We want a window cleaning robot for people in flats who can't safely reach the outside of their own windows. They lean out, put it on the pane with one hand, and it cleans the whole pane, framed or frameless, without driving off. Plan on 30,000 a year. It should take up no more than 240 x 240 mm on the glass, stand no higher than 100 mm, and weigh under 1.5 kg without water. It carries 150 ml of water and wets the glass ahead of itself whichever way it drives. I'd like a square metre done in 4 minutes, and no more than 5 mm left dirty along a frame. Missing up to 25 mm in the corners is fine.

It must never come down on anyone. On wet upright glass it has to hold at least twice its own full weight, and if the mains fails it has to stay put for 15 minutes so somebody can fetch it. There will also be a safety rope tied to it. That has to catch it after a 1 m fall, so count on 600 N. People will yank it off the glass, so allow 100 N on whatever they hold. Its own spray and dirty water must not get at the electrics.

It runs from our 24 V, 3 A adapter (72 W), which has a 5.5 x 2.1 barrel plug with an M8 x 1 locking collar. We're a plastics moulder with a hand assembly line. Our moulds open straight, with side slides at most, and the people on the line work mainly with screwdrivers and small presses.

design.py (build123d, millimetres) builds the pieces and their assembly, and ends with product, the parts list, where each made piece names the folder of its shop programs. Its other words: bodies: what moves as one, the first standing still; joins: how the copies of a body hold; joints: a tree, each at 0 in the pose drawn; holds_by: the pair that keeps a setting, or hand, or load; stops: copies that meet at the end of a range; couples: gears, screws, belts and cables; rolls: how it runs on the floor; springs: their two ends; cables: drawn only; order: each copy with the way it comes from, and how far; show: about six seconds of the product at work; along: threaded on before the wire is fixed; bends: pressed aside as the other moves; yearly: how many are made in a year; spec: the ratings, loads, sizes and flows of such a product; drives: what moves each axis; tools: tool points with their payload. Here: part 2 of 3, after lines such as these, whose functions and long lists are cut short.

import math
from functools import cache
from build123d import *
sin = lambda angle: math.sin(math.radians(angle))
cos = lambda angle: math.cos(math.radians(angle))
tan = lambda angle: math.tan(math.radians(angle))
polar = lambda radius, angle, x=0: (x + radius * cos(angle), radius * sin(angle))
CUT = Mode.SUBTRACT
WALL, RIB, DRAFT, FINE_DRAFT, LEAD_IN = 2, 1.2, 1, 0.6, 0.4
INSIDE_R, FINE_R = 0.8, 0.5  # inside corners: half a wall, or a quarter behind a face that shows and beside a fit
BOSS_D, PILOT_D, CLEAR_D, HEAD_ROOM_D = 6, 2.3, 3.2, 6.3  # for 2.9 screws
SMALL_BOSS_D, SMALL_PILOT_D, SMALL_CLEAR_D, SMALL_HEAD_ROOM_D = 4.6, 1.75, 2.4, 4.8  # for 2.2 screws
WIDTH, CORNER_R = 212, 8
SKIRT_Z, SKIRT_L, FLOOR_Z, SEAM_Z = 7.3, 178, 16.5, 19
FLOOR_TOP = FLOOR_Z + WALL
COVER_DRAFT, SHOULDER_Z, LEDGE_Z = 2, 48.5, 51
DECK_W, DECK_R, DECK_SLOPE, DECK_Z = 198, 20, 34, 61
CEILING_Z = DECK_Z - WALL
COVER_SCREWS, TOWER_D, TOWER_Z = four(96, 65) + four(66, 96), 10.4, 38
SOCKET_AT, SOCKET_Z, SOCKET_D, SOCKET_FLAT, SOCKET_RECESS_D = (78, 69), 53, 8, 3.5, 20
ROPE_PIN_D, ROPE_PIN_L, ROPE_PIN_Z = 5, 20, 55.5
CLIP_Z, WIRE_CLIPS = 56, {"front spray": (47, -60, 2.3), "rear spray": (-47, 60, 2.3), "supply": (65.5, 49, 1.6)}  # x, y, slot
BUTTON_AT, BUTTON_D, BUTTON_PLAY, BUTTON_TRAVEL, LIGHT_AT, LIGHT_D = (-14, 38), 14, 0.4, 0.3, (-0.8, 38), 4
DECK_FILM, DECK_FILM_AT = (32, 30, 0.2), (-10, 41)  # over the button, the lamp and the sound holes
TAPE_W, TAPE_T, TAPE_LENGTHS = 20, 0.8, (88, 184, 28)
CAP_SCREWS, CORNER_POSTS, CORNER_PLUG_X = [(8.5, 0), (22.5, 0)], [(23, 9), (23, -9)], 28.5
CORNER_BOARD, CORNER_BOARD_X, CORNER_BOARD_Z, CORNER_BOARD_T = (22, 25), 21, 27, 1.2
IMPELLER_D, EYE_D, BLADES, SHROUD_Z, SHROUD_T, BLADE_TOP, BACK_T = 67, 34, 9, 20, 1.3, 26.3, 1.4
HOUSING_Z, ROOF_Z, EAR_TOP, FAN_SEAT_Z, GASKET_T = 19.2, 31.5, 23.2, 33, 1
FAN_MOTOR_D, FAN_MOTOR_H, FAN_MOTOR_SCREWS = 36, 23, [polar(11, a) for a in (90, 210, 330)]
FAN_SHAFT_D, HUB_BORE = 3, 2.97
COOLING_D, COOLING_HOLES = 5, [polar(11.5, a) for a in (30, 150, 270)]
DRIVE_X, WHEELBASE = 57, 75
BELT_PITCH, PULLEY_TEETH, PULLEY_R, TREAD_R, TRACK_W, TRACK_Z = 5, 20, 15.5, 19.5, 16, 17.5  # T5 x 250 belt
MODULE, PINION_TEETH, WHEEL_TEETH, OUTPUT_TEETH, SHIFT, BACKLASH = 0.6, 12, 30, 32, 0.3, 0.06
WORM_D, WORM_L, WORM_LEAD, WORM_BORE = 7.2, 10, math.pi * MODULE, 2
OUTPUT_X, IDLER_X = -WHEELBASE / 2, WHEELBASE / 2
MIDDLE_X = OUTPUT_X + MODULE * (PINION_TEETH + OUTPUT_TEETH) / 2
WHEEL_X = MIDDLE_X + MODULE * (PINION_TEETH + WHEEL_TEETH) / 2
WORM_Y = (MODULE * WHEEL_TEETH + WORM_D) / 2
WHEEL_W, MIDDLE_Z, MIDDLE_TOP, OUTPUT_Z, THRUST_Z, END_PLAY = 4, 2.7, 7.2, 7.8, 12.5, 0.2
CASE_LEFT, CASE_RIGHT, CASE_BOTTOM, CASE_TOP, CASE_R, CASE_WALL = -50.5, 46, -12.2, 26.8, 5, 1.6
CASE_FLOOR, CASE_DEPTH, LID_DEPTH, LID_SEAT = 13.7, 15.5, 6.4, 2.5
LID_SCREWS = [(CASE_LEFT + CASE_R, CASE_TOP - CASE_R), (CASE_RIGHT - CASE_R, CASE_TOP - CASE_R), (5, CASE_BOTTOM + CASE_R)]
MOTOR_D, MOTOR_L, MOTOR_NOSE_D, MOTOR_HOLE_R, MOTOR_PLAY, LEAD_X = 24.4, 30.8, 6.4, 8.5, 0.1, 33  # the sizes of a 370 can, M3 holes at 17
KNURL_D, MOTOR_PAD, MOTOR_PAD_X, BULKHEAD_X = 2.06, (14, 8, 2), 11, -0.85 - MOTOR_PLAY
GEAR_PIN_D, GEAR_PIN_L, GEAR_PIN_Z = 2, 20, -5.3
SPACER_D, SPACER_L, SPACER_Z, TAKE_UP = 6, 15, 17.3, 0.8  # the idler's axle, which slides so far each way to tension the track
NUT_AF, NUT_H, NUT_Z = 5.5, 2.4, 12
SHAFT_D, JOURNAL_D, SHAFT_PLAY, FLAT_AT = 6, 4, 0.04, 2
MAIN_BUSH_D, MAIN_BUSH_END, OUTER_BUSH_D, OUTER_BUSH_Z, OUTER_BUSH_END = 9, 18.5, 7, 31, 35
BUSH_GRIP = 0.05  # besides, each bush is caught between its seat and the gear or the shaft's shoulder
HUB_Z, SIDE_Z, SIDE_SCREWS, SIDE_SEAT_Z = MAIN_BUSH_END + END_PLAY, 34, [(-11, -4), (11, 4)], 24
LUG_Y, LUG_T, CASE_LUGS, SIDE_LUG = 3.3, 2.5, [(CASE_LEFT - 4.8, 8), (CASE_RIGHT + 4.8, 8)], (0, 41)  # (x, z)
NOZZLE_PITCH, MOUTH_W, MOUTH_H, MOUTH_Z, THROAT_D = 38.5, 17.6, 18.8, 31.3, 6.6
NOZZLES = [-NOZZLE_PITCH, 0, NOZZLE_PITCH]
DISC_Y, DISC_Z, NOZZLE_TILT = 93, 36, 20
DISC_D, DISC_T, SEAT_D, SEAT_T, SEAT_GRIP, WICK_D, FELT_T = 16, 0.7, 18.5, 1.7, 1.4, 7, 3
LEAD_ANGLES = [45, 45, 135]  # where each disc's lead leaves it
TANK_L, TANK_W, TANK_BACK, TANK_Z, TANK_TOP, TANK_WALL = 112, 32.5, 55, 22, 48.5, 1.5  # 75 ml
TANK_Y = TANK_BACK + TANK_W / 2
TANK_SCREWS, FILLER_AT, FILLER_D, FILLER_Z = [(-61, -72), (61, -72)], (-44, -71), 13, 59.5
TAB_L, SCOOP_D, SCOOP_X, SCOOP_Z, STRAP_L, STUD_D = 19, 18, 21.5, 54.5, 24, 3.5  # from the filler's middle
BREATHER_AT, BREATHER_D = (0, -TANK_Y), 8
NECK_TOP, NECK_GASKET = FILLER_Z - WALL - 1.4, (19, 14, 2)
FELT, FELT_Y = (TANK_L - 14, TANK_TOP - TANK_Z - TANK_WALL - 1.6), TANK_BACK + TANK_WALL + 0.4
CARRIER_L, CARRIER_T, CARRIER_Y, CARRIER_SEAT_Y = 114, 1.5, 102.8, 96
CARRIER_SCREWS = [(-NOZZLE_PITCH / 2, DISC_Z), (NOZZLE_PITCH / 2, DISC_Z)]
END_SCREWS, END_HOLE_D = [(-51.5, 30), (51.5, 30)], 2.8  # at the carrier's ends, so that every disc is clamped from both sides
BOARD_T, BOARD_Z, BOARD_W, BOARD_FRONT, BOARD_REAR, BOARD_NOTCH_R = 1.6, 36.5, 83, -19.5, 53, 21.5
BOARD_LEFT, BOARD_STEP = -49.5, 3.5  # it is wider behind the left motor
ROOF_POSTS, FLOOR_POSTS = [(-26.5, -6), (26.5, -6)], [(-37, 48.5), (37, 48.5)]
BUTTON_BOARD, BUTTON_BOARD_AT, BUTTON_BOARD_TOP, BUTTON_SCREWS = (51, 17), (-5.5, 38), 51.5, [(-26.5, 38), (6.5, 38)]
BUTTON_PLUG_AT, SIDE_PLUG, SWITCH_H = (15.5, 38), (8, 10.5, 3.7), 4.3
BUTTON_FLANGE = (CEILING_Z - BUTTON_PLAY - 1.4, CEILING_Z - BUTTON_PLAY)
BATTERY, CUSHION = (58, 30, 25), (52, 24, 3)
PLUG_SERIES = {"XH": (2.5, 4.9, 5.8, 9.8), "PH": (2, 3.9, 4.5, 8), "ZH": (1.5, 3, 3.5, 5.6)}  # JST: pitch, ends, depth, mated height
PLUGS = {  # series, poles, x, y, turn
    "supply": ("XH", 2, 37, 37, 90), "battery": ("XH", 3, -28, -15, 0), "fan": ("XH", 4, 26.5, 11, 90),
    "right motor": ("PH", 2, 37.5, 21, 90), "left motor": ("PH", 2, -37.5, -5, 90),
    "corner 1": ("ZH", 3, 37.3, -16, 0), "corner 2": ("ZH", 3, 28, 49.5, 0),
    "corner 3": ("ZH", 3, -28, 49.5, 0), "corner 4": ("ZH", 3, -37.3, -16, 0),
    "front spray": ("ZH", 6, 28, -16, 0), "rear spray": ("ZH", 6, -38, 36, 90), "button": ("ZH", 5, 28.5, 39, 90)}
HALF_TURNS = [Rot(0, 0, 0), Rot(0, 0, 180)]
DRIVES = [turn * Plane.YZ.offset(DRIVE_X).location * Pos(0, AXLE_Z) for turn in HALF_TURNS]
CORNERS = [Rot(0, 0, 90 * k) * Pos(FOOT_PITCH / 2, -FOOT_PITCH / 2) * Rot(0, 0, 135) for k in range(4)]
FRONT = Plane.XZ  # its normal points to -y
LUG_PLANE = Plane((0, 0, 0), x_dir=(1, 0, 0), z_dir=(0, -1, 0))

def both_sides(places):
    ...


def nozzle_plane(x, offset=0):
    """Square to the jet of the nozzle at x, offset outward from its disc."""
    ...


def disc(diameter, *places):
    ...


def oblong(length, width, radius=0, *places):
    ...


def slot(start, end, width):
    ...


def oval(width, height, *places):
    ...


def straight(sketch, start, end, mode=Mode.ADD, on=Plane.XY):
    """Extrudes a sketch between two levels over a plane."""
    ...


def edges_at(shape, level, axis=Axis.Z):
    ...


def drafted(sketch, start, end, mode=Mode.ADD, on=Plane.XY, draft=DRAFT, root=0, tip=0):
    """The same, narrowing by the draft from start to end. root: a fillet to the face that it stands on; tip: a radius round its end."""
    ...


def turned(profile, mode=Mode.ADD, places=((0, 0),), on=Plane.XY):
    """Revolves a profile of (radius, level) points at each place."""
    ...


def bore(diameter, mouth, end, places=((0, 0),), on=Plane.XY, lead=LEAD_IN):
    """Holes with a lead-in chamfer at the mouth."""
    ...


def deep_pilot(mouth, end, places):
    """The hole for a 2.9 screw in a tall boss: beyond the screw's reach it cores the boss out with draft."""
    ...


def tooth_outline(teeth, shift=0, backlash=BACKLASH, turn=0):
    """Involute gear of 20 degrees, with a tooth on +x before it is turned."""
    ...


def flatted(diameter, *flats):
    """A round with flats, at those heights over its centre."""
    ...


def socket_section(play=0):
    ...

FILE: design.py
def make_fan_motor():  # bearings, windings and driver as one body
    radius = FAN_MOTOR_D / 2
    with BuildPart() as motor:
        turned([(0, -WALL), (5, -WALL), (5, 0), (radius - 0.5, 0), (radius, 0.5), (radius, FAN_MOTOR_H - 1), (radius - 1, FAN_MOTOR_H),
                (6, FAN_MOTOR_H), (5.5, FAN_MOTOR_H + 1.5), (0, FAN_MOTOR_H + 1.5)])
        straight(disc(FAN_SHAFT_D + 0.1), -WALL, FAN_MOTOR_H + 1.5, CUT)
        straight(disc(2.5, *FAN_MOTOR_SCREWS), 0, 4, CUT)
        # The room between the two bearing housings, the six stator slots and the cooling holes
        turned([(0, 2), (4.5, 2), (4.5, 5), (radius - 1, 5), (radius - 1, 7), (7.5, 7), (7.5, FAN_MOTOR_H - 6), (radius - 1, FAN_MOTOR_H - 6),
                (radius - 1, FAN_MOTOR_H - 1.5), (4.5, FAN_MOTOR_H - 1.5), (4.5, FAN_MOTOR_H - 3), (0, FAN_MOTOR_H - 3)], CUT)
        straight(disc(4, *[polar(11.5, 60 * k) for k in range(6)]), 6, FAN_MOTOR_H, CUT)
        straight(disc(COOLING_D, *COOLING_HOLES), 0, 6, CUT)
    return motor.part


def make_fan_rotor():
    with BuildPart() as rotor:
        straight(disc(FAN_SHAFT_D), SHROUD_Z - 1 - FAN_SEAT_Z, FAN_MOTOR_H + 1.5)
        chamfer(rotor.edges().filter_by(GeomType.CIRCLE), 0.3)
        straight(disc(14), 6, FAN_MOTOR_H - 5)  # magnet
    return rotor.part


# ---------------------------------------------------------------- track drive

def case_outline(inset=0):
    centre = ((CASE_LEFT + CASE_RIGHT) / 2, (CASE_BOTTOM + CASE_TOP) / 2)
    return oblong(CASE_RIGHT - CASE_LEFT - 2 * inset, CASE_TOP - CASE_BOTTOM - 2 * inset, CASE_R - inset, centre)


def case_bosses(radius):
    """Screw bosses that run into the case's wall."""
    (left, top), (right, _), (middle, bottom) = LID_SCREWS
    size = 2 * (CASE_R + radius)
    return (oblong(size, size, radius, (left - CASE_R, top + CASE_R), (right + CASE_R, top + CASE_R))
            + slot((middle, bottom), (middle, bottom - CASE_R), 2 * radius))


MOTOR_PLANE = Plane((0, WORM_Y, 0), x_dir=(0, 1, 0), z_dir=(1, 0, 0))


def lug_seats(places):
    """Flat seats and the hole of a mounting lug: the lower seat fits over the chassis' boss."""
    straight(disc(HEAD_ROOM_D, *places), -LUG_Y, 0, CUT, LUG_PLANE)
    straight(disc(HEAD_ROOM_D, *places), -LUG_Y - LUG_T, -2 * LUG_Y - LUG_T, CUT, LUG_PLANE)
    straight(disc(CLEAR_D, *places), -LUG_Y, -LUG_Y - LUG_T, CUT, LUG_PLANE)


def motor_ways():
    """Half-round seats for the motor's can, both its bearing noses and the head of its stop screw, and the way out for its lead."""
    straight(disc(MOTOR_D + 2 * MOTOR_PLAY), -MOTOR_PLAY, MOTOR_L + MOTOR_PLAY, CUT, MOTOR_PLANE)
    straight(disc(MOTOR_NOSE_D + 0.05), -3, MOTOR_L + 2.5, CUT, MOTOR_PLANE)
    straight(disc(5.8, (MOTOR_HOLE_R, 0)), -3, 0, CUT, MOTOR_PLANE)
    straight(disc(3, (LEAD_X, 0)), -CASE_TOP + CASE_WALL + 1, -CASE_TOP, CUT, LUG_PLANE)


def take_up_slot(width):
    return slot((IDLER_X - TAKE_UP, 0), (IDLER_X + TAKE_UP, 0), width)


def make_gear_case():
    middle_y, height = (CASE_BOTTOM + CASE_TOP) / 2, CASE_TOP - CASE_BOTTOM
    pin_end, wheel_seat = GEAR_PIN_Z + GEAR_PIN_L, MIDDLE_TOP + 2 * END_PLAY
    nut_pocket = lambda margin: oblong(NUT_AF / cos(30) + 2 * (TAKE_UP + margin), NUT_AF + 2 * margin, 0.5 + margin, (IDLER_X, 0))
    with BuildPart() as room:
        drafted(case_outline(CASE_WALL), 0, CASE_FLOOR)
        drafted(case_bosses(BOSS_D / 2 + 0.2), CASE_FLOOR, 0, CUT)
        # Bulkhead between gears and motor, cradle and end stop
        drafted(oblong(1.7, height, 0, (BULKHEAD_X, middle_y), (MOTOR_L - 8, middle_y)), CASE_FLOOR, 0, CUT, draft=FINE_DRAFT)
        fillet(room.edges() - edges_at(room, 0), INSIDE_R)
        drafted(oblong(1.7, 12, 0, (MOTOR_L - BULKHEAD_X, WORM_Y)), CASE_FLOOR, 0, CUT, draft=FINE_DRAFT, root=INSIDE_R)
        # Thrust bosses of the gears, and the rim that keeps the idler's nut from turning
        drafted(disc(5.8, (WHEEL_X, 0)), CASE_FLOOR, wheel_seat, CUT, root=INSIDE_R)
        straight(disc(5.8, (MIDDLE_X, 0)), CASE_FLOOR, THRUST_Z, CUT)
        straight(nut_pocket(1.3), CASE_FLOOR, NUT_Z, CUT)
    with BuildPart() as case:
        drafted(case_outline(), 0, CASE_DEPTH, tip=INSIDE_R + CASE_WALL)
        for x, z in CASE_LUGS:
            drafted(oblong(11, LUG_T + 1.6, 0.8, (x - math.copysign(0.8, x), LUG_Y + LUG_T / 2 - 0.2)), 0, z + 4.7)
        fillet([edge for edge in case.edges() if abs((edge % 0).Z) > 0.9 and abs(edge.center().Y - LUG_Y) < 4
                and CASE_LEFT < edge.center().X < CASE_RIGHT], INSIDE_R)  # the lugs' roots
        add(room.part, mode=CUT)
        motor_ways()
        drafted(disc(12.6, (OUTPUT_X, 0)), CASE_DEPTH, MAIN_BUSH_END, root=INSIDE_R)
        straight(take_up_slot(SPACER_D + 3), CASE_DEPTH, MAIN_BUSH_END)
        drafted(disc(BOSS_D + 0.3, *SIDE_SCREWS), CASE_DEPTH, SIDE_SEAT_Z, root=INSIDE_R)
        bore(PILOT_D, SIDE_SEAT_Z, CASE_DEPTH + 0.3, SIDE_SCREWS)
        deep_pilot(0, CASE_FLOOR, LID_SCREWS)
        bore(MAIN_BUSH_D - BUSH_GRIP, CASE_FLOOR, MAIN_BUSH_END, [(OUTPUT_X, 0)], lead=0.3)
        straight(take_up_slot(SPACER_D + 0.1), MAIN_BUSH_END, SPACER_Z, CUT)
        straight(take_up_slot(CLEAR_D), SPACER_Z, NUT_Z + NUT_H, CUT)
        straight(nut_pocket(0.1), NUT_Z, NUT_Z + NUT_H, CUT)
        bore(GEAR_PIN_D + 0.05, wheel_seat, pin_end, [(WHEEL_X, 0)], lead=0.3)
        bore(GEAR_PIN_D + 0.05, THRUST_Z, pin_end, [(MIDDLE_X, 0)], lead=0.3)
        lug_seats(CASE_LUGS)
    return case.part


def make_gear_lid():
    floor, middle_y, height = CASE_WALL - LID_DEPTH, (CASE_BOTTOM + CASE_TOP) / 2, CASE_TOP - CASE_BOTTOM
    thrust = [(WHEEL_X, -WHEEL_W / 2 - END_PLAY), (MIDDLE_X, MIDDLE_Z - END_PLAY)]
    bulge = MOTOR_D / 2 + CASE_WALL
    with BuildPart() as room:
        drafted(case_outline(CASE_WALL), 0, floor)
        x, y = LID_SCREWS[2]  # this boss runs into the bulkhead too
        drafted(case_bosses(4.5) + oblong(x - BULKHEAD_X, 2 * 4.5, 0, ((x + BULKHEAD_X) / 2, y)), floor, 0, CUT)
        drafted(oblong(1.7, height, 0, (BULKHEAD_X, middle_y)), floor, 0, CUT, draft=FINE_DRAFT)
        fillet(room.edges() - edges_at(room, 0), INSIDE_R)
        drafted(oblong(1.7, 12, 0, (MOTOR_L - BULKHEAD_X, WORM_Y)), floor, 0, CUT, draft=FINE_DRAFT, root=INSIDE_R)
    with BuildPart() as lid:
        turned([(0, -CASE_WALL - 0.4), (bulge - 1, -CASE_WALL), (bulge, -0.6), (bulge, MOTOR_L + 0.6), (bulge - 1, MOTOR_L + CASE_WALL),
                (0, MOTOR_L + CASE_WALL + 0.4)], on=MOTOR_PLANE)
        split(bisect_by=Plane.XY.offset(-LID_DEPTH + 0.5), keep=Keep.BOTTOM)
        drafted(case_outline(), 0, -LID_DEPTH, tip=INSIDE_R + CASE_WALL)
        add(room.part, mode=CUT)
        motor_ways()
        for x, top in thrust:
            drafted(disc(5.4, (x, 0)), floor, top, root=INSIDE_R)
            straight(disc(5, (x, 0)), -LID_DEPTH, -LID_DEPTH - 0.6)
            bore(GEAR_PIN_D + 0.05, top, GEAR_PIN_Z - 0.5, [(x, 0)], lead=0.3)
        # One boss bears on both the output shaft and its gear; it stands off centre to clear the middle gear
        drafted(disc(8.6, (OUTPUT_X - 1.1, 0)), floor, OUTPUT_Z - END_PLAY, root=INSIDE_R)
        drafted(disc(4.8, (OUTPUT_X - 1.1, 0)), OUTPUT_Z - END_PLAY, floor, CUT)
        # A hollow post keeps the idler's nut in its pocket
        drafted(take_up_slot(7), floor, NUT_Z - 0.3, root=INSIDE_R)
        drafted(take_up_slot(4), NUT_Z - 0.3, floor, CUT)
        drafted(disc(HEAD_ROOM_D, *LID_SCREWS), -LID_DEPTH, -LID_SEAT, CUT)
        straight(disc(CLEAR_D, *LID_SCREWS), -LID_SEAT, 0, CUT)
    return lid.part


def make_side_plate():
    outside = SIDE_Z + WALL
    with BuildPart() as plate:
        straight(slot((OUTPUT_X, 0), (IDLER_X, 0), 2 * PULLEY_R + 2), SIDE_Z, outside)
        straight(disc(10.4, (OUTPUT_X, 0)) + take_up_slot(SPACER_D + 3), SIDE_Z, OUTER_BUSH_Z)
        drafted(disc(TOWER_D - 0.4, *SIDE_SCREWS), SIDE_Z, SIDE_SEAT_Z - 1)
        straight(oblong(30, RIB, 0, (0, 12), (0, -12)) + slot(*SIDE_SCREWS, RIB), SIDE_Z, OUTER_BUSH_Z)
        drafted(oblong(9.4, LUG_T + 1.6, 0.8, (SIDE_LUG[0], LUG_Y + LUG_T / 2 - 0.2)), outside, SIDE_LUG[1] + 4.7)
        drafted(disc(HEAD_ROOM_D + 0.3, *SIDE_SCREWS), outside, SIDE_SEAT_Z + WALL, CUT)
        bore(HEAD_ROOM_D, SIDE_SEAT_Z - 1, SIDE_SEAT_Z, SIDE_SCREWS, lead=0.3)
        straight(disc(CLEAR_D, *SIDE_SCREWS), SIDE_SEAT_Z, SIDE_SEAT_Z + WALL, CUT)
        bore(OUTER_BUSH_D - BUSH_GRIP, OUTER_BUSH_Z, OUTER_BUSH_END, [(OUTPUT_X, 0)], lead=0.3)
        straight(take_up_slot(SPACER_D + 0.1), OUTER_BUSH_Z, SPACER_Z + SPACER_L, CUT)
        drafted(take_up_slot(CLEAR_D + 0.2), SPACER_Z + SPACER_L, outside, CUT)
        lug_seats([SIDE_LUG])
    return plate.part


def make_drive_motor():  # 370 can, its face at z = 0
    radius, nose = MOTOR_D / 2, MOTOR_NOSE_D / 2
    with BuildPart() as motor:
        turned([(0, -1.7), (nose, -1.7), (nose, 0), (radius - 0.8, 0), (radius, 0.8), (radius, MOTOR_L - 0.5), (radius - 0.5, MOTOR_L),
                (nose, MOTOR_L), (nose, MOTOR_L + 1.7), (0, MOTOR_L + 1.7)])
        straight(disc(WORM_BORE + 0.08), -1.7, MOTOR_L, CUT)
        turned([(0, 1.5), (radius - 1.8, 1.5), (radius - 1.8, 4), (8.4, 4), (8.4, 22), (radius - 1, 22), (radius - 1, MOTOR_L - 2), (0, MOTOR_L - 2)], CUT)
        straight(disc(3, *both_sides([(MOTOR_HOLE_R, 0)])), 0, 1.5, CUT)  # the head of a screw in the upper hole keeps the can from turning
        straight(oblong(0.5, 2, 0, (8.5, 0), (-8.5, 0)), MOTOR_L, LEAD_X + 0.7)
    return motor.part


def make_drive_rotor():
    with BuildPart() as rotor:
        straight(disc(WORM_BORE), WHEEL_X - WORM_L / 2, MOTOR_L - 0.1)
        chamfer(rotor.edges().filter_by(GeomType.CIRCLE), 0.2)
        straight(disc(KNURL_D), WHEEL_X - 3, WHEEL_X + 3)  # straight knurl, which cuts into the worm
        turned([(0, 2.5), (5, 2.5), (6.5, 6), (8, 6), (8, 19), (6.5, 19), (5, 22.5), (2.5, 22.5), (2.5, 28), (0, 28)])  # armature and commutator
    return rotor.part


def make_motor_pad():  # takes up the can's play in its seats
    with BuildPart() as pad:
        extrude(oblong(*MOTOR_PAD[:2], 1), MOTOR_PAD[2])
    return pad.part


WORM_TIP_R, WORM_ROOT_R = WORM_D / 2 + MODULE, WORM_D / 2 - 1.25 * MODULE
WORM_ROOT_W = WORM_LEAD / 2 + BACKLASH - 2.5 * MODULE * tan(20)


def make_worm():  # single start, right hand
    wide = WORM_ROOT_W / 2 + (WORM_TIP_R + 0.1 - WORM_ROOT_R) * tan(20)
    with BuildPart() as groove:
        with BuildLine():
            path = Helix(WORM_LEAD, WORM_LEAD, WORM_ROOT_R)
        with BuildSketch(Plane.XZ):
            Polygon((WORM_ROOT_R, -WORM_ROOT_W / 2), (WORM_TIP_R + 0.1, -wide), (WORM_TIP_R + 0.1, wide), (WORM_ROOT_R, WORM_ROOT_W / 2), align=None)
        sweep(path=path, is_frenet=True)
    with BuildPart() as worm:
        straight(disc(2 * WORM_TIP_R), -WORM_L / 2, WORM_L / 2)
        for turn in range(-4, 4):
            add(Pos(0, 0, turn * WORM_LEAD) * groove.part, mode=CUT)
        bore(WORM_BORE, WORM_L / 2, -WORM_L / 2, lead=0.3)
    return worm.part


def make_worm_wheel():  # straight teeth, with backlash for the worm's lead
    with BuildPart() as gear:
        straight(tooth_outline(WHEEL_TEETH, backlash=BACKLASH + 0.02), -WHEEL_W / 2, WHEEL_W / 2)
        straight(disc(13.4) - disc(5.6), -WHEEL_W / 2, 0, CUT)
        straight(tooth_outline(PINION_TEETH, SHIFT), WHEEL_W / 2, MIDDLE_TOP + END_PLAY)
        bore(GEAR_PIN_D + 0.2, MIDDLE_TOP + END_PLAY, -WHEEL_W / 2, lead=0.3)
    return gear.part


def middle_gear_shapes():
    return tooth_outline(WHEEL_TEETH, -SHIFT, turn=180 / WHEEL_TEETH), tooth_outline(PINION_TEETH, SHIFT), disc(GEAR_PIN_D + 0.1)


def make_middle_gear():  # its pores hold oil, so it is its own bearing on the pin: 5 MPa at 0.011 m/s
    wheel, pinion, hole = middle_gear_shapes()
    with BuildPart() as gear:
        straight(wheel - hole, MIDDLE_Z, MIDDLE_TOP)
        straight(pinion - hole, MIDDLE_TOP, THRUST_Z - END_PLAY)
    return gear.part


def output_gear_shapes():
    return tooth_outline(OUTPUT_TEETH, -SHIFT, turn=180 / OUTPUT_TEETH), flatted(SHAFT_D + 0.08, FLAT_AT + 0.06)


def make_output_gear():  # slips onto its flat, between the main bush and the lid's thrust boss
    teeth, hole = output_gear_shapes()
    with BuildPart() as gear:
        straight(teeth - hole, OUTPUT_Z, THRUST_Z - END_PLAY)
    return gear.part


SHAFT_END = OUTER_BUSH_END - END_PLAY
SHAFT_SHOULDER = OUTER_BUSH_Z - END_PLAY
SHAFT_FLATS = [(OUTPUT_Z, THRUST_Z - END_PLAY), (HUB_Z, SHAFT_SHOULDER)]


def make_output_shaft():
    radius, journal = (SHAFT_D - SHAFT_PLAY) / 2, (JOURNAL_D - SHAFT_PLAY) / 2
    with BuildPart() as shaft:
        turned([(0, OUTPUT_Z), (radius - 0.3, OUTPUT_Z), (radius, OUTPUT_Z + 0.3), (radius, SHAFT_SHOULDER - 0.3), (radius - 0.3, SHAFT_SHOULDER),
                (journal, SHAFT_SHOULDER), (journal, SHAFT_END - 0.3), (journal - 0.3, SHAFT_END), (0, SHAFT_END)])
        for start, end in SHAFT_FLATS:
            straight(oblong(SHAFT_D, 2, 0, (0, FLAT_AT + 1)), start, end, CUT)
        straight(oblong(SHAFT_D, 2, 0, (0, -FLAT_AT - 1)), *SHAFT_FLATS[1], CUT)  # the acetal pulley needs a second flat
    return shaft.part


def make_bush(inside, outside, start, end, flange_end=None):
    bore_r, seat_r = inside / 2, outside / 2 + 0.015
    head = [(seat_r + 1, start), (seat_r + 1, flange_end), (seat_r, flange_end)] if flange_end else [(seat_r, start)]
    with BuildPart() as bush:
        turned([(bore_r, start), *head, (seat_r, end - 0.3), (seat_r - 0.3, end), (bore_r, end)])
    return bush.part


PULLEY_WEB, PULLEY_SEAT = (24, 26), (21.2, 28.7)


@cache
def pulley_blank():
    flange_z, teeth_z, end, rim_d = CASE_DEPTH + 0.5, TRACK_Z - 0.3, SIDE_Z - 0.5, 24.6
    with BuildSketch() as teeth:  # T5 grooves
        Circle(PULLEY_R)
        with PolarLocations(PULLEY_R, PULLEY_TEETH):
            Polygon((0.2, -1.7), (0.2, 1.7), (-1.4, 0.95), (-1.4, -0.95), align=None, mode=CUT)
    with BuildPart() as pulley:
        straight(disc(2 * PULLEY_R + 4), flange_z, teeth_z)
        drafted(teeth.sketch, teeth_z, end, draft=FINE_DRAFT)
        for mouth, web, hub_end in ((flange_z, PULLEY_WEB[0], HUB_Z), (end, PULLEY_WEB[1], SHAFT_SHOULDER)):
            drafted(disc(rim_d), mouth, web, CUT, tip=INSIDE_R)
            drafted(disc(10), web, hub_end, root=INSIDE_R)
        with BuildSketch(Plane.XY.offset(PULLEY_WEB[1])):
            with PolarLocations(8.6, 5):
                Rectangle(8, RIB)
        extrude(amount=2.8)
    return pulley.part


def make_drive_pulley():
    with BuildPart() as pulley:
        add(pulley_blank())
        straight(flatted(SHAFT_D + 0.06, FLAT_AT + 0.05, -FLAT_AT - 0.05), *PULLEY_SEAT, CUT)
        for mouth, seat in zip((HUB_Z, SHAFT_SHOULDER), PULLEY_SEAT):
            drafted(flatted(SHAFT_D + 0.8, FLAT_AT + 0.4, -FLAT_AT - 0.4), mouth, seat, CUT, draft=3)
    return pulley.part


def make_idler():
    with BuildPart() as pulley:
        add(pulley_blank())
        straight(disc(SPACER_D + 0.2), *PULLEY_SEAT, CUT)
        for mouth, seat in zip((HUB_Z, SHAFT_SHOULDER), PULLEY_SEAT):
            drafted(disc(SPACER_D + 0.9), mouth, seat, CUT, draft=3)
    return pulley.part


def make_track():  # a stock T5 belt with a grooved tread; its glass cord is not drawn
    step, straight_teeth = 360 / PULLEY_TEETH, round(WHEELBASE / BELT_PITCH)
    half = ([Pos(OUTPUT_X + k * BELT_PITCH, 0) * Rot(0, 0, -90) for k in range(straight_teeth)]
            + [Pos(IDLER_X, 0) * Rot(0, 0, k * step - 90) for k in range(PULLEY_TEETH // 2)])
    with BuildPart() as track:
        with BuildSketch(Plane.XY.offset(TRACK_Z)):
            SlotCenterToCenter(WHEELBASE, 2 * TREAD_R)
            SlotCenterToCenter(WHEELBASE, 2 * PULLEY_R, mode=CUT)
            with Locations(*[turn * place for turn in HALF_TURNS for place in half]):
                Polygon((PULLEY_R - 1.2, -0.75), (PULLEY_R + 0.2, -1.4), (PULLEY_R + 0.2, 1.4), (PULLEY_R - 1.2, 0.75), align=None)
                Polygon((TREAD_R - 1.4, -0.5), (TREAD_R + 0.2, -0.65), (TREAD_R + 0.2, 0.65), (TREAD_R - 1.4, 0.5), align=None, mode=CUT)
        extrude(amount=TRACK_W)
    return track.part


# ---------------------------------------------------------------- spray

def tank_outline(inset=0):
    return oblong(TANK_L - 2 * inset, TANK_W - 2 * inset, 4 - inset, (0, -TANK_Y))


TANK_FRONT = TANK_Y + TANK_W / 2 - 1  # inside its front wall


def socket_tube(outside, inside, offset):
    """A tube on the tank's front, cut off square to the jet."""
    taper = (CARRIER_Y - TANK_FRONT) * tan(DRAFT)
    with BuildPart() as tube:
        turned([(inside / 2, TANK_FRONT), (outside / 2, TANK_FRONT), (outside / 2 - taper, CARRIER_Y), (inside / 2 + taper, CARRIER_Y)],
               places=[(0, DISC_Z)], on=FRONT)
        split(bisect_by=nozzle_plane(0, offset), keep=Keep.BOTTOM)
        chamfer(tube.faces().filter_by(nozzle_plane(0))[0].edges(), 0.3)
    return tube.part


def make_tank():
    with BuildPart() as tank:
        drafted(tank_outline(), TANK_TOP, TANK_Z, tip=INSIDE_R + TANK_WALL)
        for x, angle in zip(NOZZLES, LEAD_ANGLES):
            add(Pos(x, 0) * socket_tube(SEAT_D + 3.3, SEAT_D, SEAT_GRIP))
            add(Pos(x, 0) * socket_tube(12.6, WICK_D + 0.3, -SEAT_GRIP))
            notch = Pos(x, DISC_Z) * Rot(0, 0, angle) * oblong(4, 3.4, 0, (SEAT_D / 2 + 1, 0))
            drafted(notch, CARRIER_Y, DISC_Y - 1, CUT, FRONT)
        drafted(disc(SMALL_BOSS_D + 0.3, *CARRIER_SCREWS, *END_SCREWS), TANK_FRONT, CARRIER_SEAT_Y, on=FRONT)
        front = Plane((0, -TANK_Y - TANK_W / 2, TANK_TOP), z_dir=(0, -cos(DRAFT), -sin(DRAFT)))
        roots = [edge for edge in tank.edges().filter_by(front) if edge.geom_type != GeomType.LINE and abs(front.to_local_coords(edge @ 0).Z) < 0.01]
        fillet([edge for edge in roots if edge.length > math.pi * (WICK_D + 1)], FINE_R)  # round the sockets, but not in the wicks' bores
        drafted(tank_outline(TANK_WALL), TANK_TOP, TANK_Z + TANK_WALL, CUT, tip=INSIDE_R)
        stops = [(side * (FELT[0] / 2 + 0.2 + RIB / 2), -FELT_Y - 1) for side in (1, -1)]
        drafted(oblong(RIB + 0.2, 4, 0, *stops), TANK_Z + TANK_WALL, TANK_Z + 8)  # ribs that keep the felt
        straight(disc(WICK_D + 0.3, *[(x, DISC_Z) for x in NOZZLES]), TANK_FRONT - 2, TANK_FRONT + 1.2, CUT, FRONT)
        bore(SMALL_PILOT_D, CARRIER_SEAT_Y, TANK_FRONT + 1.2, CARRIER_SCREWS + END_SCREWS, FRONT, 0.3)
    return tank.part


def make_tank_lid():
    top = TANK_TOP + WALL
    with BuildPart() as lid:
        straight(tank_outline() + slot(*TANK_SCREWS, 10), TANK_TOP, top)
        straight(tank_outline(TANK_WALL + 0.1) - tank_outline(TANK_WALL + 0.1 + RIB), TANK_TOP - 1.5, TANK_TOP)
        drafted(disc(FILLER_D + 4.6, FILLER_AT), top, NECK_TOP)
        drafted(disc(FILLER_D + 0.1, FILLER_AT), NECK_TOP, TANK_TOP, CUT, draft=FINE_DRAFT)
        straight(disc(CLEAR_D, *TANK_SCREWS) + disc(2, BREATHER_AT), TANK_TOP, top, CUT)
    return lid.part


def make_breather():  # passes air both ways and no water
    with BuildPart() as breather:
        extrude(disc(BREATHER_D), 0.3)
    return breather.part


def neck_gasket_shape():
    return disc(NECK_GASKET[0]) - disc(NECK_GASKET[1])


def make_neck_gasket():  # keeps spilt water out of the body
    with BuildPart() as gasket:
        extrude(neck_gasket_shape(), NECK_GASKET[2])
    return gasket.part


def make_filler_plug():
    radius, stud = FILLER_D / 2 + 0.3, STUD_D / 2
    with BuildPart() as plug:
        straight(disc(19) + slot((0, 0), (TAB_L - 5, 0), 10) + slot((0, 0), (0, STRAP_L), 4) + disc(7, (0, STRAP_L)), 0, 1.4)
        turned([(radius - 2, 0), (radius, 0), (radius, -7.5), (radius - 0.8, -8.5), (radius - 2, -8.5)])
        # A barbed stud in the deck tethers it
        turned([(0, 0), (stud, 0), (stud, -WALL), (stud + 0.6, -WALL), (stud + 0.6, -WALL - 0.5), (stud - 0.6, -WALL - 2.5), (0, -WALL - 2.5)], places=[(0, STRAP_L)])
    return plug.part


def make_nozzle_carrier():
    back, lip, gap = CARRIER_Y - CARRIER_T, 1.1, 0.15
    face = Plane((0, -WIDTH / 2, SEAM_Z), x_dir=(1, 0, 0), z_dir=(0, -cos(COVER_DRAFT), sin(COVER_DRAFT)))
    with BuildPart() as horn:
        loft([FRONT.offset(back) * oval(18, 19.2, (0, 33.6)), nozzle_plane(0, SEAT_GRIP) * oval(15.2, 14)])
    mouth = oval(MOUTH_W - 2 * (lip + gap), MOUTH_H - 2 * (lip + gap), (0, MOUTH_Z))
    wide, narrow = oval(11.8, 9.6, (0, -0.7)), oval(8.8, 8.4)  # the outer funnels end in a flat seat round the throat
    with BuildPart() as carrier:
        straight(oblong(CARRIER_L, 24.5, 7, (0, 32.5)), back, CARRIER_Y, on=FRONT)
        straight(oval(MOUTH_W - 2 * gap, MOUTH_H - 2 * gap, *[(x, MOUTH_Z) for x in NOZZLES]), CARRIER_Y, WIDTH / 2, on=FRONT)
        split(bisect_by=face.offset(-0.1), keep=Keep.BOTTOM)
        add([Pos(x, 0) * horn.part for x in NOZZLES])
        for level, radius in ((CARRIER_Y, FINE_R), (back, INSIDE_R)):
            fillet(edges_at(carrier, -level, Axis.Y).filter_by(GeomType.ELLIPSE), radius)
        drafted(oblong(2 * NOZZLE_PITCH, 1.7, 0, (0, DISC_Z)), back, CARRIER_SEAT_Y, on=FRONT, root=FINE_R)  # carries the screws' force to the outer seats
        for x, z in END_SCREWS:  # ribs from the outer funnels to the end screws
            drafted(slot((math.copysign(NOZZLE_PITCH, x), MOUTH_Z), (x, z), 3), back, CARRIER_SEAT_Y + 1, on=FRONT, root=FINE_R)
        for x, floor in zip(NOZZLES, (wide, narrow, wide)):
            loft([FRONT.offset(WIDTH / 2) * Pos(x, 0) * mouth, nozzle_plane(x, SEAT_GRIP + 1.2) * floor], mode=CUT)
        fillet([edge for rim in carrier.faces().filter_by(face) for wire in rim.inner_wires() for edge in wire.edges()], 0.4)
        straight(disc(THROAT_D, *[(x, DISC_Z - 0.3) for x in NOZZLES]), DISC_Y - 1, DISC_Y + 5, CUT, FRONT)
        # Screw cups that fit over the tank's bosses
        drafted(disc(7.8, *CARRIER_SCREWS), back, CARRIER_SEAT_Y - 1, on=FRONT, root=INSIDE_R)
        drafted(disc(7.8, *END_SCREWS), back, CARRIER_SEAT_Y, on=FRONT, root=INSIDE_R)  # the end cups only bear on theirs
        drafted(disc(SMALL_HEAD_ROOM_D + 0.2, *CARRIER_SCREWS, *END_SCREWS), CARRIER_Y, CARRIER_SEAT_Y + 1.5, CUT, FRONT)
        bore(SMALL_HEAD_ROOM_D, CARRIER_SEAT_Y - 1, CARRIER_SEAT_Y, CARRIER_SCREWS, FRONT, 0.3)
        straight(disc(SMALL_CLEAR_D, *CARRIER_SCREWS) + disc(END_HOLE_D, *END_SCREWS), CARRIER_SEAT_Y, CARRIER_SEAT_Y + 1.5, CUT, FRONT)
    return carrier.part

def make_disc_seat():  # 30 Shore A; two of them enclose a disc, each squeezed by 22%
    recess = DISC_D / 2 + 0.05
    with BuildPart() as seat:
        turned([(4.5, DISC_T / 2), (recess, DISC_T / 2), (recess, 0), (SEAT_D / 2, 0), (SEAT_D / 2, SEAT_T), (4.5, SEAT_T)])
        straight(oblong(3, 2, 0, (SEAT_D / 2, 0)), 0, DISC_T / 2, CUT)  # way out for the disc's lead
    return seat.part


def make_mist_disc():
    with BuildPart() as mesh:
        straight(disc(DISC_D), -DISC_T / 2, DISC_T / 2)
        turned([(0, DISC_T / 2), (2, DISC_T / 2), (1.2, DISC_T / 2 + 0.2), (0, DISC_T / 2 + 0.25)])
    return mesh.part


def make_wick():  # its soft end lies on the disc
    with BuildPart() as wick:
        straight(disc(WICK_D, (0, DISC_Z)), FELT_Y + FELT_T - 0.9, DISC_Y + 2, on=FRONT)
        split(bisect_by=nozzle_plane(0, -DISC_T / 2), keep=Keep.BOTTOM)
    return wick.part


def make_feed_felt():  # lines the tank's back, so that it reaches the water at any attitude
    with BuildPart() as felt:
        extrude(oblong(*FELT, 2), FELT_T)
    return felt.part


# ---------------------------------------------------------------- electrics

def main_board_shape():
    with BuildSketch() as sketch:
        add(oblong(BOARD_W, BOARD_REAR - BOARD_FRONT, 2, (0, (BOARD_REAR + BOARD_FRONT) / 2)))
        add(oblong(20, BOARD_REAR - BOARD_STEP, 2, (BOARD_LEFT + 10, (BOARD_REAR + BOARD_STEP) / 2)))
        fillet(sketch.vertices().sort_by_distance((-BOARD_W / 2, BOARD_STEP))[0], 1)
        add(slot((0, 2 * BOARD_FRONT), (0, 0), 2 * BOARD_NOTCH_R), mode=CUT)
    return sketch.sketch


def make_main_board():
    with BuildPart() as board:
        extrude(main_board_shape() - disc(SMALL_CLEAR_D, *ROOF_POSTS, *FLOOR_POSTS), BOARD_T)
    return board.part


def button_board_shape():
    return oblong(*BUTTON_BOARD, 2, BUTTON_BOARD_AT)


def make_button_board():
    with BuildPart() as board:
        extrude(button_board_shape() - disc(SMALL_CLEAR_D, *BUTTON_SCREWS), BOARD_T)
    return board.part


def make_button():  # it rests on the switch, with play under the deck, so that no tolerance holds the switch down
    radius, top, stem_end = BUTTON_D / 2, DECK_Z - BUTTON_PLAY - 0.1, BUTTON_BOARD_TOP + SWITCH_H
    with BuildPart() as button:
        turned([(0, stem_end), (1.4, stem_end), (1.5, top - 1.5), (radius - 1.4, top - 1.5), (radius - 1.3, BUTTON_FLANGE[0]),
                *[(radius + 1.5, z) for z in BUTTON_FLANGE], (radius, BUTTON_FLANGE[1]), (radius, top - 0.4), (radius - 0.4, top), (0, top)])
    return button.part


def make_light_guide():  # its skirt stands on the board round the lamps
    radius, end, shoulder = LIGHT_D / 2 - 0.12, BUTTON_BOARD_TOP + 1.5, CEILING_Z - 0.2
    with BuildPart() as guide:
        turned([(0, end), (radius - 0.3, end), (radius - 0.2, shoulder - 1.5), (2.8, shoulder - 1.5), (2.9, BUTTON_BOARD_TOP), (4.2, BUTTON_BOARD_TOP),
                (4.1, shoulder), (radius, shoulder), (radius, DECK_Z - 0.3), (radius - 0.3, DECK_Z), (0, DECK_Z)])
    return guide.part


def make_deck_film():  # soft, so that the button can be pressed through it
    with BuildPart() as film:
        extrude(oblong(*DECK_FILM[:2], 4), DECK_FILM[2])
    return film.part


def make_switch():  # 6 x 6 tactile switch
    with BuildPart() as switch:
        straight(oblong(6, 6), 0, 3.5)
        straight(oblong(2.9, 2.9), 2 - BUTTON_TRAVEL, 3.5, CUT)
    return switch.part


def make_switch_stem():
    with BuildPart() as stem:
        straight(oblong(2.8, 2.8), 2, SWITCH_H)
    return stem.part


def make_plug(series, poles):
    # A keyed JST header and its plug, which pulls out, as one piece
    pitch, ends, depth, height = PLUG_SERIES[series]
    length = pitch * (poles - 1) + ends
    with BuildPart() as plug:
        straight(oblong(length, depth), 0, height - 1.8)
        straight(oblong(length - 1, depth - 1.2), height - 1.8, height)
        straight(oblong(1, 0.6, 0, (0, 0.3 - depth / 2)), height - 1.8, height)
    return plug.part


def make_side_plug():  # header and plug as one block
    with BuildPart() as plug:
        straight(oblong(*SIDE_PLUG[:2]), 0, SIDE_PLUG[2])
    return plug.part


def make_pressure_sensor():  # XGZP6859D, port down
    with BuildPart() as sensor:
        straight(oblong(7, 7), -3.5, 0)
        straight(disc(3.2), -9.5, -3.5)
        straight(disc(1.2), -9.5, -3.5, CUT)
    return sensor.part


def make_pressure_hose():
    with BuildPart() as hose:
        straight(disc(5) - disc(3), FLOOR_TOP + 1, BOARD_Z - 4.5)
    return hose.part


def make_battery():
    with BuildPart() as battery:
        extrude(oblong(*BATTERY[:2]), BATTERY[2])
        fillet(battery.edges().filter_by(Axis.X), 3)
    return battery.part


def make_battery_cushion():
    with BuildPart() as cushion:
        extrude(oblong(*CUSHION[:2], 2), CUSHION[2])
    return cushion.part


def make_socket():  # 5.5 x 2.1 barrel socket, fitted from inside; the plug's ring screws onto the 4 mm of M8 x 1 beyond the nut
    with BuildPart() as socket:
        straight(disc(11), -9, 0)
        straight(oblong(0.5, 2, 0, (0, 1.5), (0, -1.5)), -12, -9)
        straight(socket_section(), 0, 10)
        turned([(0, 8.5), (1, 8.5), (1, 1), (2.85, 1), (2.85, 10), (0, 10)], CUT)
    return socket.part


def make_nut(diameter, across_flats, height):
    with BuildPart() as nut:
        with BuildSketch():
            RegularPolygon(across_flats / 2, 6, major_radius=False)
            Circle(diameter / 2, mode=CUT)
        extrude(amount=height)
    return nut.part


# ---------------------------------------------------------------- standard parts

def make_screw(diameter, length, head_d, head_h, point):
    """Pan head with a cross recess; the shank points to -z."""
    radius, head = diameter / 2, head_d / 2
    with BuildPart() as screw:
        turned([(0, -length), (radius - point[0], -length), (radius, point[1] - length), (radius, 0), (head, 0), (head, 0.55 * head_h),
                (0.65 * head, head_h), (0, head_h)])
        straight(oblong(head, 0.2 * head) + oblong(0.2 * head, head), 0.45 * head_h, head_h, CUT)
    return screw.part


def make_tapping_screw(diameter, length):
    return make_screw(diameter, length, round(1.9 * diameter, 1), round(0.83 * diameter, 1), (0.4 * diameter, 0.8 * diameter))


def make_ring(outside, inside, length):
    """A washer or a spacer."""
    with BuildPart() as ring:
        extrude(disc(outside) - disc(inside), length)
    return ring.part


def make_pin(diameter, length):
    with BuildPart() as pin:
        extrude(disc(diameter), length)
        chamfer(pin.edges().filter_by(GeomType.CIRCLE), diameter / 10)
    return pin.part


# ---------------------------------------------------------------- the product

def made(folder, material, finish, **more):
    return {"folder": folder, "material": material, "finish": finish, **more}


def bought(name, material, finish, grams, **more):
    return {"bought": name, "material": material, "finish": finish, "grams": grams, **more}


def copies(name, first, count=1):
    return [f"{name}-{first + k}" for k in range(count)]


def at(place, x=0, y=0, z=0):
    return [round(v, 3) for v in (place * Pos(x, y, z)).position]


def way(place, x=0, y=0, z=0):
    return [round(v, 5) for v in (place * Pos(x, y, z)).position - place.position]


def put(names, direction, travel):
    return {"put": [names] if isinstance(names, str) else names, "from": list(direction), "travel": travel}


def group(name, *steps):
    return {"group": name, "steps": list(steps)}


UP, DOWN = (0, 0, 1), (0, 0, -1)
SIDES = ["right", "left"]
WHITE, BLACK, IVORY = "#d3d9d8 plastic", "#151515 plastic", "#ece8dc plastic"
BOARD_TOP, CORNER_BOARD_TOP = BOARD_Z + BOARD_T, CORNER_BOARD_Z + CORNER_BOARD_T
FAN_MOTOR = "brushless fan motor 36 mm 24 V 50 W 25000 rpm with speed controller, vented end plates and two shielded ball bearings"
DRIVE_MOTOR = f"DC motor 370 24 V 3 W 8000 rpm, shaft 2 x 17 with its end knurled to {KNURL_D}"
TACT_SWITCH = "tactile switch 6 x 6 x 4.3, 12 V 50 mA, with return dome"
plug_piece = lambda series, poles: f"Plug {series}{poles}"
PLUG_KINDS = sorted({plug[:2] for plug in PLUGS.values()})
PLUG_COPIES = {name: f"{plug_piece(*plug[:2])}-{sum(other[:2] == plug[:2] for other in list(PLUGS.values())[:k + 1])}" for k, (name, plug) in enumerate(PLUGS.items())}


def plug_places(series, poles):
    return [Pos(x, y, BOARD_TOP) * Rot(0, 0, turn) for kind, count, x, y, turn in PLUGS.values() if (kind, count) == (series, poles)]


def drive_bodies(n, side):
    return {f"{side} pulley": [f"Output shaft-{n}", f"Output gear-{n}", f"Drive pulley-{n}"], f"{side} idler": [f"Idler-{n}"],
            f"{side} middle gear": [f"Middle gear-{n}"], f"{side} worm wheel": [f"Worm wheel-{n}"], f"{side} rotor": [f"Drive rotor-{n}", f"Worm-{n}"]}


def drive_joints(side, place):
    hinge = lambda name, moves, x, y=0, axis=(1, 0, 0): {"name": f"{side} {name}", "type": "hinge", "on": "body", "moves": f"{side} {moves}",
                                                         "at": at(place, x, y), "axis": list(axis)}
    return [hinge("track", "pulley", OUTPUT_X), hinge("idler", "idler", IDLER_X), hinge("middle gear", "middle gear", MIDDLE_X),
            hinge("worm wheel", "worm wheel", WHEEL_X), hinge("rotor", "rotor", WHEEL_X, WORM_Y, (0, 1, 0))]


def drive_couples(n, side):
    return [{"follows": f"{side} idler", "drive": f"{side} track", "between": [f"Idler-{n}", f"Drive pulley-{n}"], "belt": f"Track-{n}"},
            {"follows": f"{side} middle gear", "drive": f"{side} track", "ratio": -OUTPUT_TEETH / PINION_TEETH, "between": [f"Middle gear-{n}", f"Output gear-{n}"]},
            {"follows": f"{side} worm wheel", "drive": f"{side} middle gear", "ratio": -WHEEL_TEETH / PINION_TEETH, "between": [f"Worm wheel-{n}", f"Middle gear-{n}"]},
            {"follows": f"{side} rotor", "drive": f"{side} worm wheel", "ratio": WHEEL_TEETH, "between": [f"Worm-{n}", f"Worm wheel-{n}"]}]


def drive_order(n, side, place):
    inboard, outboard = way(place, z=-1), way(place, z=1)
    return [group(f"{side} shaft", {"put": [f"Output shaft-{n}"]}, put(f"Output gear-{n}", inboard, 10)),
            group(f"{side} motor", {"put": [f"Drive motor-{n}", f"Drive rotor-{n}"]}, put(f"Stop screw-{n}", way(place, x=-1), 22),
                  put(f"Worm-{n}", way(place, x=-1), 14)),
            group(f"{side} plate", {"put": [f"Side plate-{n}"]}, put(f"Outer bush-{n}", inboard, 15)),
            group(f"{side} drive", {"put": [f"Gear case-{n}"]}, put(f"Main bush-{n}", inboard, 22), put(copies("Gear pin", 2 * n - 1, 2), inboard, 20),
                  put(f"@{side} shaft", inboard, 45), put(f"Middle gear-{n}", inboard, 22), put(f"Worm wheel-{n}", inboard, 15),
                  put([f"Motor pad-{n}", f"Idler nut-{n}"], inboard, 18), put(f"@{side} motor", inboard, 22), put(f"Gear lid-{n}", inboard, 22),
                  put(copies("Lid screw", 3 * n - 2, 3), inboard, 25), put(f"Idler spacer-{n}", outboard, 22),
                  put([f"Drive pulley-{n}", f"Idler-{n}"], outboard, 22), put(f"Track-{n}", outboard, 22), put(f"@{side} plate", outboard, 16),
                  put(copies("Side screw", 2 * n - 1, 2), outboard, 32), put(f"Idler washer-{n}", outboard, 12), put(f"Idler screw-{n}", outboard, 38))]


def spray_order(n, turn):
    out, seats = way(turn, y=-1), 6 * n - 5
    return [group(f"spray unit {n}", {"put": [f"Tank-{n}"]}, put(f"Feed felt-{n}", UP, 30), put(f"Tank lid-{n}", UP, 8),
                  put([f"Neck gasket-{n}", f"Breather-{n}"], UP, 10),
                  put(copies("Wick", 3 * n - 2, 3), out, 42), put(copies("Disc seat", seats, 3), out, 14), put(copies("Mist disc", 3 * n - 2, 3), out, 14),
                  put(copies("Disc seat", seats + 3, 3), out, 14), put(f"Nozzle carrier-{n}", out, 12), put(copies("Carrier screw", 4 * n - 3, 4), out, 18))]


def corner_order(n):
    return [group(f"corner sensor {n}", {"put": [f"Corner board-{n}"]}, put([f"Optocoupler-{n}", f"Corner plug-{n}"], UP, 16)),
            put(f"Corner sleeve-{n}", DOWN, 20), put(f"Corner spring-{n}", UP, 40), put(f"Corner cap-{n}", UP, 35), put(copies("Cap screw", 2 * n - 1, 2), UP, 38),
            put(f"@corner sensor {n}", UP, 30), put(copies("Sensor screw", 2 * n - 1, 2), UP, 32), put(f"Foot spring-{n}", DOWN, 16), put(f"Foot-{n}", DOWN, 26),
            put(f"Flag-{n}", UP, 32), put(f"Flag screw-{n}", UP, 36)]


def lead(diameter, colours, start, spread, *points, plug, poles=None):
    """A wire of each colour: side by side at its part, stacked through points of (x, y, z, direction), and down into its own pole of a plug."""
    (body, root, direction), (series, count, x, y, turn), wires = start, PLUGS[plug], []
    pitch, _, _, height = PLUG_SERIES[series]
    for k, (colour, pole) in enumerate(zip(colours, poles or range(count))):
        step = k - (len(colours) - 1) / 2
        end = at(Pos(x, y, BOARD_TOP) * Rot(0, 0, turn), (pole - (count - 1) / 2) * pitch, 0, height)
        wires.append({"d": diameter, "finish": f"{colour} plastic", "through": [
            [body, [round(v, 3) for v in Vector(root) + Vector(spread) * step], list(direction)],
            *[["body", [px, py, pz + step * diameter], list(heading)] for px, py, pz, heading in points], ["body", end, list(DOWN)]]})
    return wires


def half_turned(*points):
    return [(-x, -y, z, (-d[0], -d[1], d[2])) for x, y, z, d in points]


def corner_lead(n, *points):
    place, (pitch, _, _, height) = CORNERS[n - 1], PLUG_SERIES["ZH"]
    start = ("body", at(place, CORNER_PLUG_X, 0, CORNER_BOARD_TOP + height), UP)
    return lead(0.9, ("red", "white", "black"), start, way(place, y=pitch), *points, plug=f"corner {n}")


def disc_lead(n, k, *points):
    """From a disc over its tank and through the clip, then beside the other two pairs round the loop."""
    place = HALF_TURNS[n] * nozzle_plane(NOZZLES[k]).location * Rot(0, 0, LEAD_ANGLES[k])
    x, side = NOZZLES[k] + math.copysign(13, cos(LEAD_ANGLES[k])), 0.75 * (k - 1)
    beside = lambda path: [(px + side * d[1], py - side * d[0], pz, d) for px, py, pz, d in path]
    round_scoop = [(-10, -84.5, 52.5, (1, 0.3, 0)), (18, -73, 53, (1, 0.2, 0))] if x < 0 else []
    over_lid = [(x, -93, 49, (0, 0.6, 0.8)), (x + 5, -85, 52.5, (0.9, 0.4, 0)), *round_scoop, *beside(SPRAY_LOOP)]
    return lead(0.7, ("blue", "black"), ("body", at(place, DISC_D / 2), way(place, x=1)), way(place, y=0.8),
                *(half_turned(*over_lid) if n else over_lid), *beside(points), plug=("front spray", "rear spray")[n], poles=(k, k + 3))


def through_clip(name, heading):
    x, y, _ = WIRE_CLIPS[name]
    return [(x, y + step * heading, CLIP_Z, (0, heading, 0)) for step in (-3.5, 3.5)]


def motor_lead(n, *points):
    """From the motor's two tags, side by side through the notch in the case."""
    place, plug = DRIVES[n], f"{SIDES[n]} motor"
    rise = lambda x, y: (*at(place, LEAD_X + x, y), UP)
    tag = lambda x, y: ("body", at(place, LEAD_X + x, WORM_Y + y), UP)
    beside = [(x + math.copysign(1.2, x), y, z + 0.5, heading) for x, y, z, heading in points]
    return [*lead(1.1, ["red"], tag(-0.6, 8.8), (0, 0, 0), rise(-0.6, CASE_TOP), *points, plug=plug, poles=[0]),
            *lead(1.1, ["black"], tag(0.6, -8.2), (0, 0, 0), rise(1.4, WORM_Y + 8), rise(0.6, CASE_TOP), *beside, plug=plug, poles=[1])]


NARROW_WAY = [(72, -68, 40, (-0.5, 0.85, 0.1)), (58, -52.8, 42, (-1, 0, 0)), (52, -52.8, 42, (-1, 0, 0))]  # between tank and gear case
WIDE_WAY = [(70, 74.5, 39.8, (-0.85, -0.5, 0)), (61, 60, 40, (-0.35, -0.95, 0.1)), (54, 49.5, 42.5, (-1, 0, 0))]
# Loops that let the cover be held 60 mm over the chassis while its leads are plugged in: beyond their clips, the supply and
# spray leads have 95 to 110 mm for a reach of 75 to 85. They lie over the gear cases, inside the fences.
SUPPLY_LOOP = [(70, 66.5, 40.5, (-0.8, -0.5, 0.25)), (65.5, 62, 49, (-0.05, -0.55, 0.85)), *through_clip("supply", -1), (65.5, 12, 55.5, (0, -1, 0)),
               (57.5, 4, 55, (-1, 0, 0)), (49.5, 12, 54.5, (0, 1, 0)), (48, 27, 53.3, (-0.25, 1, 0)), (43, 33, 55, (-0.85, 0.5, 0))]
SPRAY_LOOP = [*through_clip("front spray", 1), (54, -46, 55.5, (0.7, 0.7, 0)), (62, -33, 55, (0, 1, 0)), (62, -12, 55, (0, 1, 0)), (55, -5, 55, (-1, 0, 0))]
BUTTON_LOOP = [(25.5, 45.5, 54, (0, 1, 0)), (21, 49.5, 54.5, (-1, 0, 0)), (-20, 49.5, 54.5, (-1, 0, 0)), (-24.2, 53.7, 54.5, (0, 1, 0)),
               (-20, 58, 54.5, (1, 0, 0)), (24, 58, 54.5, (1, 0, 0)), (31, 50, 53.5, (-0.1, -1, -0.2))]

product = {
    "name": "Window cleaning robot with six nozzles",
    "yearly": 30000,
    "pieces": {
        "Chassis": made("chassis", "PC-ABS", BLACK), "Cover": made("cover", "ABS", WHITE),
        "Handle": made("handle", "ABS", "#c3c8c7 plastic"), "Handle liner": made("handle_liner", "ABS", "#c3c8c7 plastic"),
        "Pad plate": made("pad_plate", "ABS", "#2a2a2a plastic"), "Pad": made("pad", "fabric", "light grey fabric"),
        "Plate seal": made("plate_seal", "silicone", "red rubber"), "Plate spring": made("plate_spring", "stainless steel 304", "stainless steel"),
        **{name: bought(f"hook-and-loop tape {TAPE_W} x {length}", "fabric", "black fabric", round(length / 100, 1))
           for name, length in zip(("End tape", "Side tape", "Short tape"), TAPE_LENGTHS)},
        "Corner sleeve": made("corner_sleeve", "acetal (POM)", BLACK), "Corner cap": made("corner_cap", "acetal (POM)", IVORY),
        "Foot": made("foot", "acetal (POM)", BLACK), "Flag": made("flag", "ABS", BLACK),
        "Foot spring": made("foot_spring", "stainless steel 304", "stainless steel"),
        "Corner spring": made("corner_spring", "stainless steel 304", "stainless steel"),
        "Corner board": made("corner_board", "FR4", "green"),
        "Optocoupler": bought("slotted optocoupler EE-SX1042", "PC", BLACK, 0.9),
        "Corner plug": bought("JST ZH 3-pole header with plug", "PA6", IVORY, 0.2),
        "Fan housing": made("fan_housing", "PA6-GF30", "#303234 plastic"), "Fan gasket": made("fan_gasket", "foam", "dark grey foam"),
        "Chimney gasket": made("chimney_gasket", "foam", "dark grey foam"),
        "Impeller": made("impeller", "PA6-GF30", "#8a8d90 plastic"), "Impeller shroud": made("impeller_shroud", "PA6-GF30", "#8a8d90 plastic"),
        "Impeller hub": made("impeller_hub", "brass C360", "brass"),
        "Fan motor": bought(FAN_MOTOR, "steel", "zinc steel", 100, threads=[
            {"male": False, "d": 2.5, "pitch": 0.45, "from": [x, y, 0], "to": [x, y, 4]} for x, y in FAN_MOTOR_SCREWS]),
        "Fan rotor": bought(FAN_MOTOR, "steel", "steel", 15),
        "Gear case": made("gear_case", "PA6-GF30", "#303234 plastic"), "Gear lid": made("gear_lid", "PA6-GF30", "#303234 plastic"),
        "Side plate": made("side_plate", "PA6-GF30", "#303234 plastic"),
        "Drive motor": bought(DRIVE_MOTOR, "steel", "zinc steel", 34, threads=[
            {"male": False, "d": 3, "pitch": 0.5, "from": [x, y, 0], "to": [x, y, 1.5]} for x, y in both_sides([(MOTOR_HOLE_R, 0)])]),
        "Drive rotor": bought(DRIVE_MOTOR, "steel", "steel", 19), "Motor pad": made("motor_pad", "foam", "dark grey foam"),
        "Worm": made("worm", "brass C360", "brass"), "Worm wheel": made("worm_wheel", "acetal (POM)", IVORY),
        "Middle gear": made("middle_gear", "sintered steel", "steel"), "Output gear": made("output_gear", "sintered steel", "steel"),
        "Output shaft": made("output_shaft", "stainless steel 303", "stainless steel"),
        "Main bush": bought("flanged sintered bronze bush 6 x 9 x 6", "sintered bronze", "bronze", 1.7),
        "Outer bush": bought("sintered bronze bush 4 x 7 x 4", "sintered bronze", "bronze", 0.7),
        "Gear pin": {"bought": "ISO2338 2x20"}, "Rope pin": {"bought": f"ISO2338 {ROPE_PIN_D}x{ROPE_PIN_L}"},
        "Idler spacer": bought(f"round spacer {SPACER_D} x {CLEAR_D} x {SPACER_L}", "stainless steel 303", "stainless steel", 2.4),
        "Idler screw": {"bought": "ISO7045 M3x25"}, "Idler washer": {"bought": "ISO7089 M3"}, "Idler nut": {"bought": "ISO4032 M3"},
        "Drive pulley": made("drive_pulley", "acetal (POM)", IVORY), "Idler": made("idler", "acetal (POM)", IVORY),
        "Track": bought("timing belt T5 x 250 x 16 with glass cord and a grooved 3 mm rubber tread", "rubber NBR", "dark grey rubber", 21),
        "Tank": made("tank", "ABS", "#b9cdd6 plastic"), "Tank lid": made("tank_lid", "ABS", "#b9cdd6 plastic"),
        "Filler plug": made("filler_plug", "silicone", "grey rubber"), "Nozzle carrier": made("nozzle_carrier", "ABS", BLACK),
        "Neck gasket": made("neck_gasket", "foam", "dark grey foam"),
        "Breather": bought("self-adhesive vent 8 mm, oil-repellent membrane on a PET ring, watertight to 30 kPa", "PET", "white plastic", 0.02),
        "Disc seat": made("disc_seat", "silicone", "black rubber"), "Feed felt": made("feed_felt", "felt", "white felt"),
        "Mist disc": bought("ultrasonic mesh atomiser disc 16 mm 110 kHz 1.5 W", "stainless steel 304", "#66686a paint", 0.8),
        "Wick": bought("atomiser wick 7 mm, cut to length", "felt", "white felt", 0.3),
        "Main board": made("main_board", "FR4", "green"), "Button board": made("button_board", "FR4", "green"),
        **{plug_piece(*kind): bought(f"JST {kind[0]} {kind[1]}-pole header with plug", "PA6", IVORY, 0.4) for kind in PLUG_KINDS},
        "Button plug": bought("JST ZH 5-pole side-entry header with plug", "PA6", IVORY, 0.3),
        "Pressure sensor": bought("pressure sensor XGZP6859D 10 kPa", "PBT-GF30", BLACK, 0.5),
        "Pressure hose": bought("silicone hose 3 x 5", "silicone", "white rubber", 0.2),
        "Button": made("button", "ABS", "#55595c plastic"), "Light guide": made("light_guide", "PC", "clear"),
        "Deck film": bought("self-adhesive clear film 32 x 30 x 0.2, soft PVC, no adhesive over the openings", "PVC", "clear", 0.25),
        "Switch": bought(TACT_SWITCH, "PA6", BLACK, 0.2), "Switch stem": bought(TACT_SWITCH, "PA6", BLACK, 0.05),
        "Battery": bought("lithium-ion pack 4S 14.4 V 650 mAh 5C with balancing protection board and thermistor", "PVC", "#1456c8 plastic", 80),
        "Battery cushion": made("battery_cushion", "foam", "dark grey foam"),
        "Socket": bought("screw-locking DC jack 5.5 x 2.1, 24 V 5 A, M8 x 1 bush with a flat", "brass C360", "chrome", 5, threads=[
            {"male": True, "d": SOCKET_D, "pitch": 1, "from": [0, 0, 0], "to": [0, 0, 10]}]),
        "Socket nut": {"bought": "ISO4035 M8x1"},
        **{f"{name} screw": {"bought": "TAPPING 2.9x9.5"} for name in ("Cover", "Handle", "Tank", "Housing", "Drive", "Lid", "Side")},
        "Plate screw": {"bought": "TAPPING 2.9x6.5"}, "Stop screw": {"bought": "ISO7045 M3x3"},
        **{f"{name} screw": {"bought": "TAPPING 2.2x6.5"} for name in ("Cap", "Sensor", "Flag", "Button", "Board", "Carrier")},
        "Motor screw": {"bought": "ISO7045 M2.5x5"}, "Plate washer": bought("large washer ISO 7093, 3.2 x 9 x 0.8", "stainless steel 304", "stainless steel", 0.35),
    },
    "bodies": {
        "body": ["Chassis-1"],
        "fan": ["Fan rotor-1", "Impeller hub-1", "Impeller-1", "Impeller shroud-1"],
        **drive_bodies(1, "right"), **drive_bodies(2, "left"),
        "pad": ["Pad plate-1", "Pad-1", *copies("End tape", 1, 2), *copies("Side tape", 1, 2), *copies("Short tape", 1, 4)],
        **{f"corner {n}": [f"Corner sleeve-{n}", f"Corner cap-{n}", *copies("Cap screw", 2 * n - 1, 2)] for n in range(1, 5)},
        **{f"foot {n}": [f"Foot-{n}", f"Flag-{n}", f"Flag screw-{n}"] for n in range(1, 5)},
        "button": ["Button-1", "Switch stem-1"],
    },
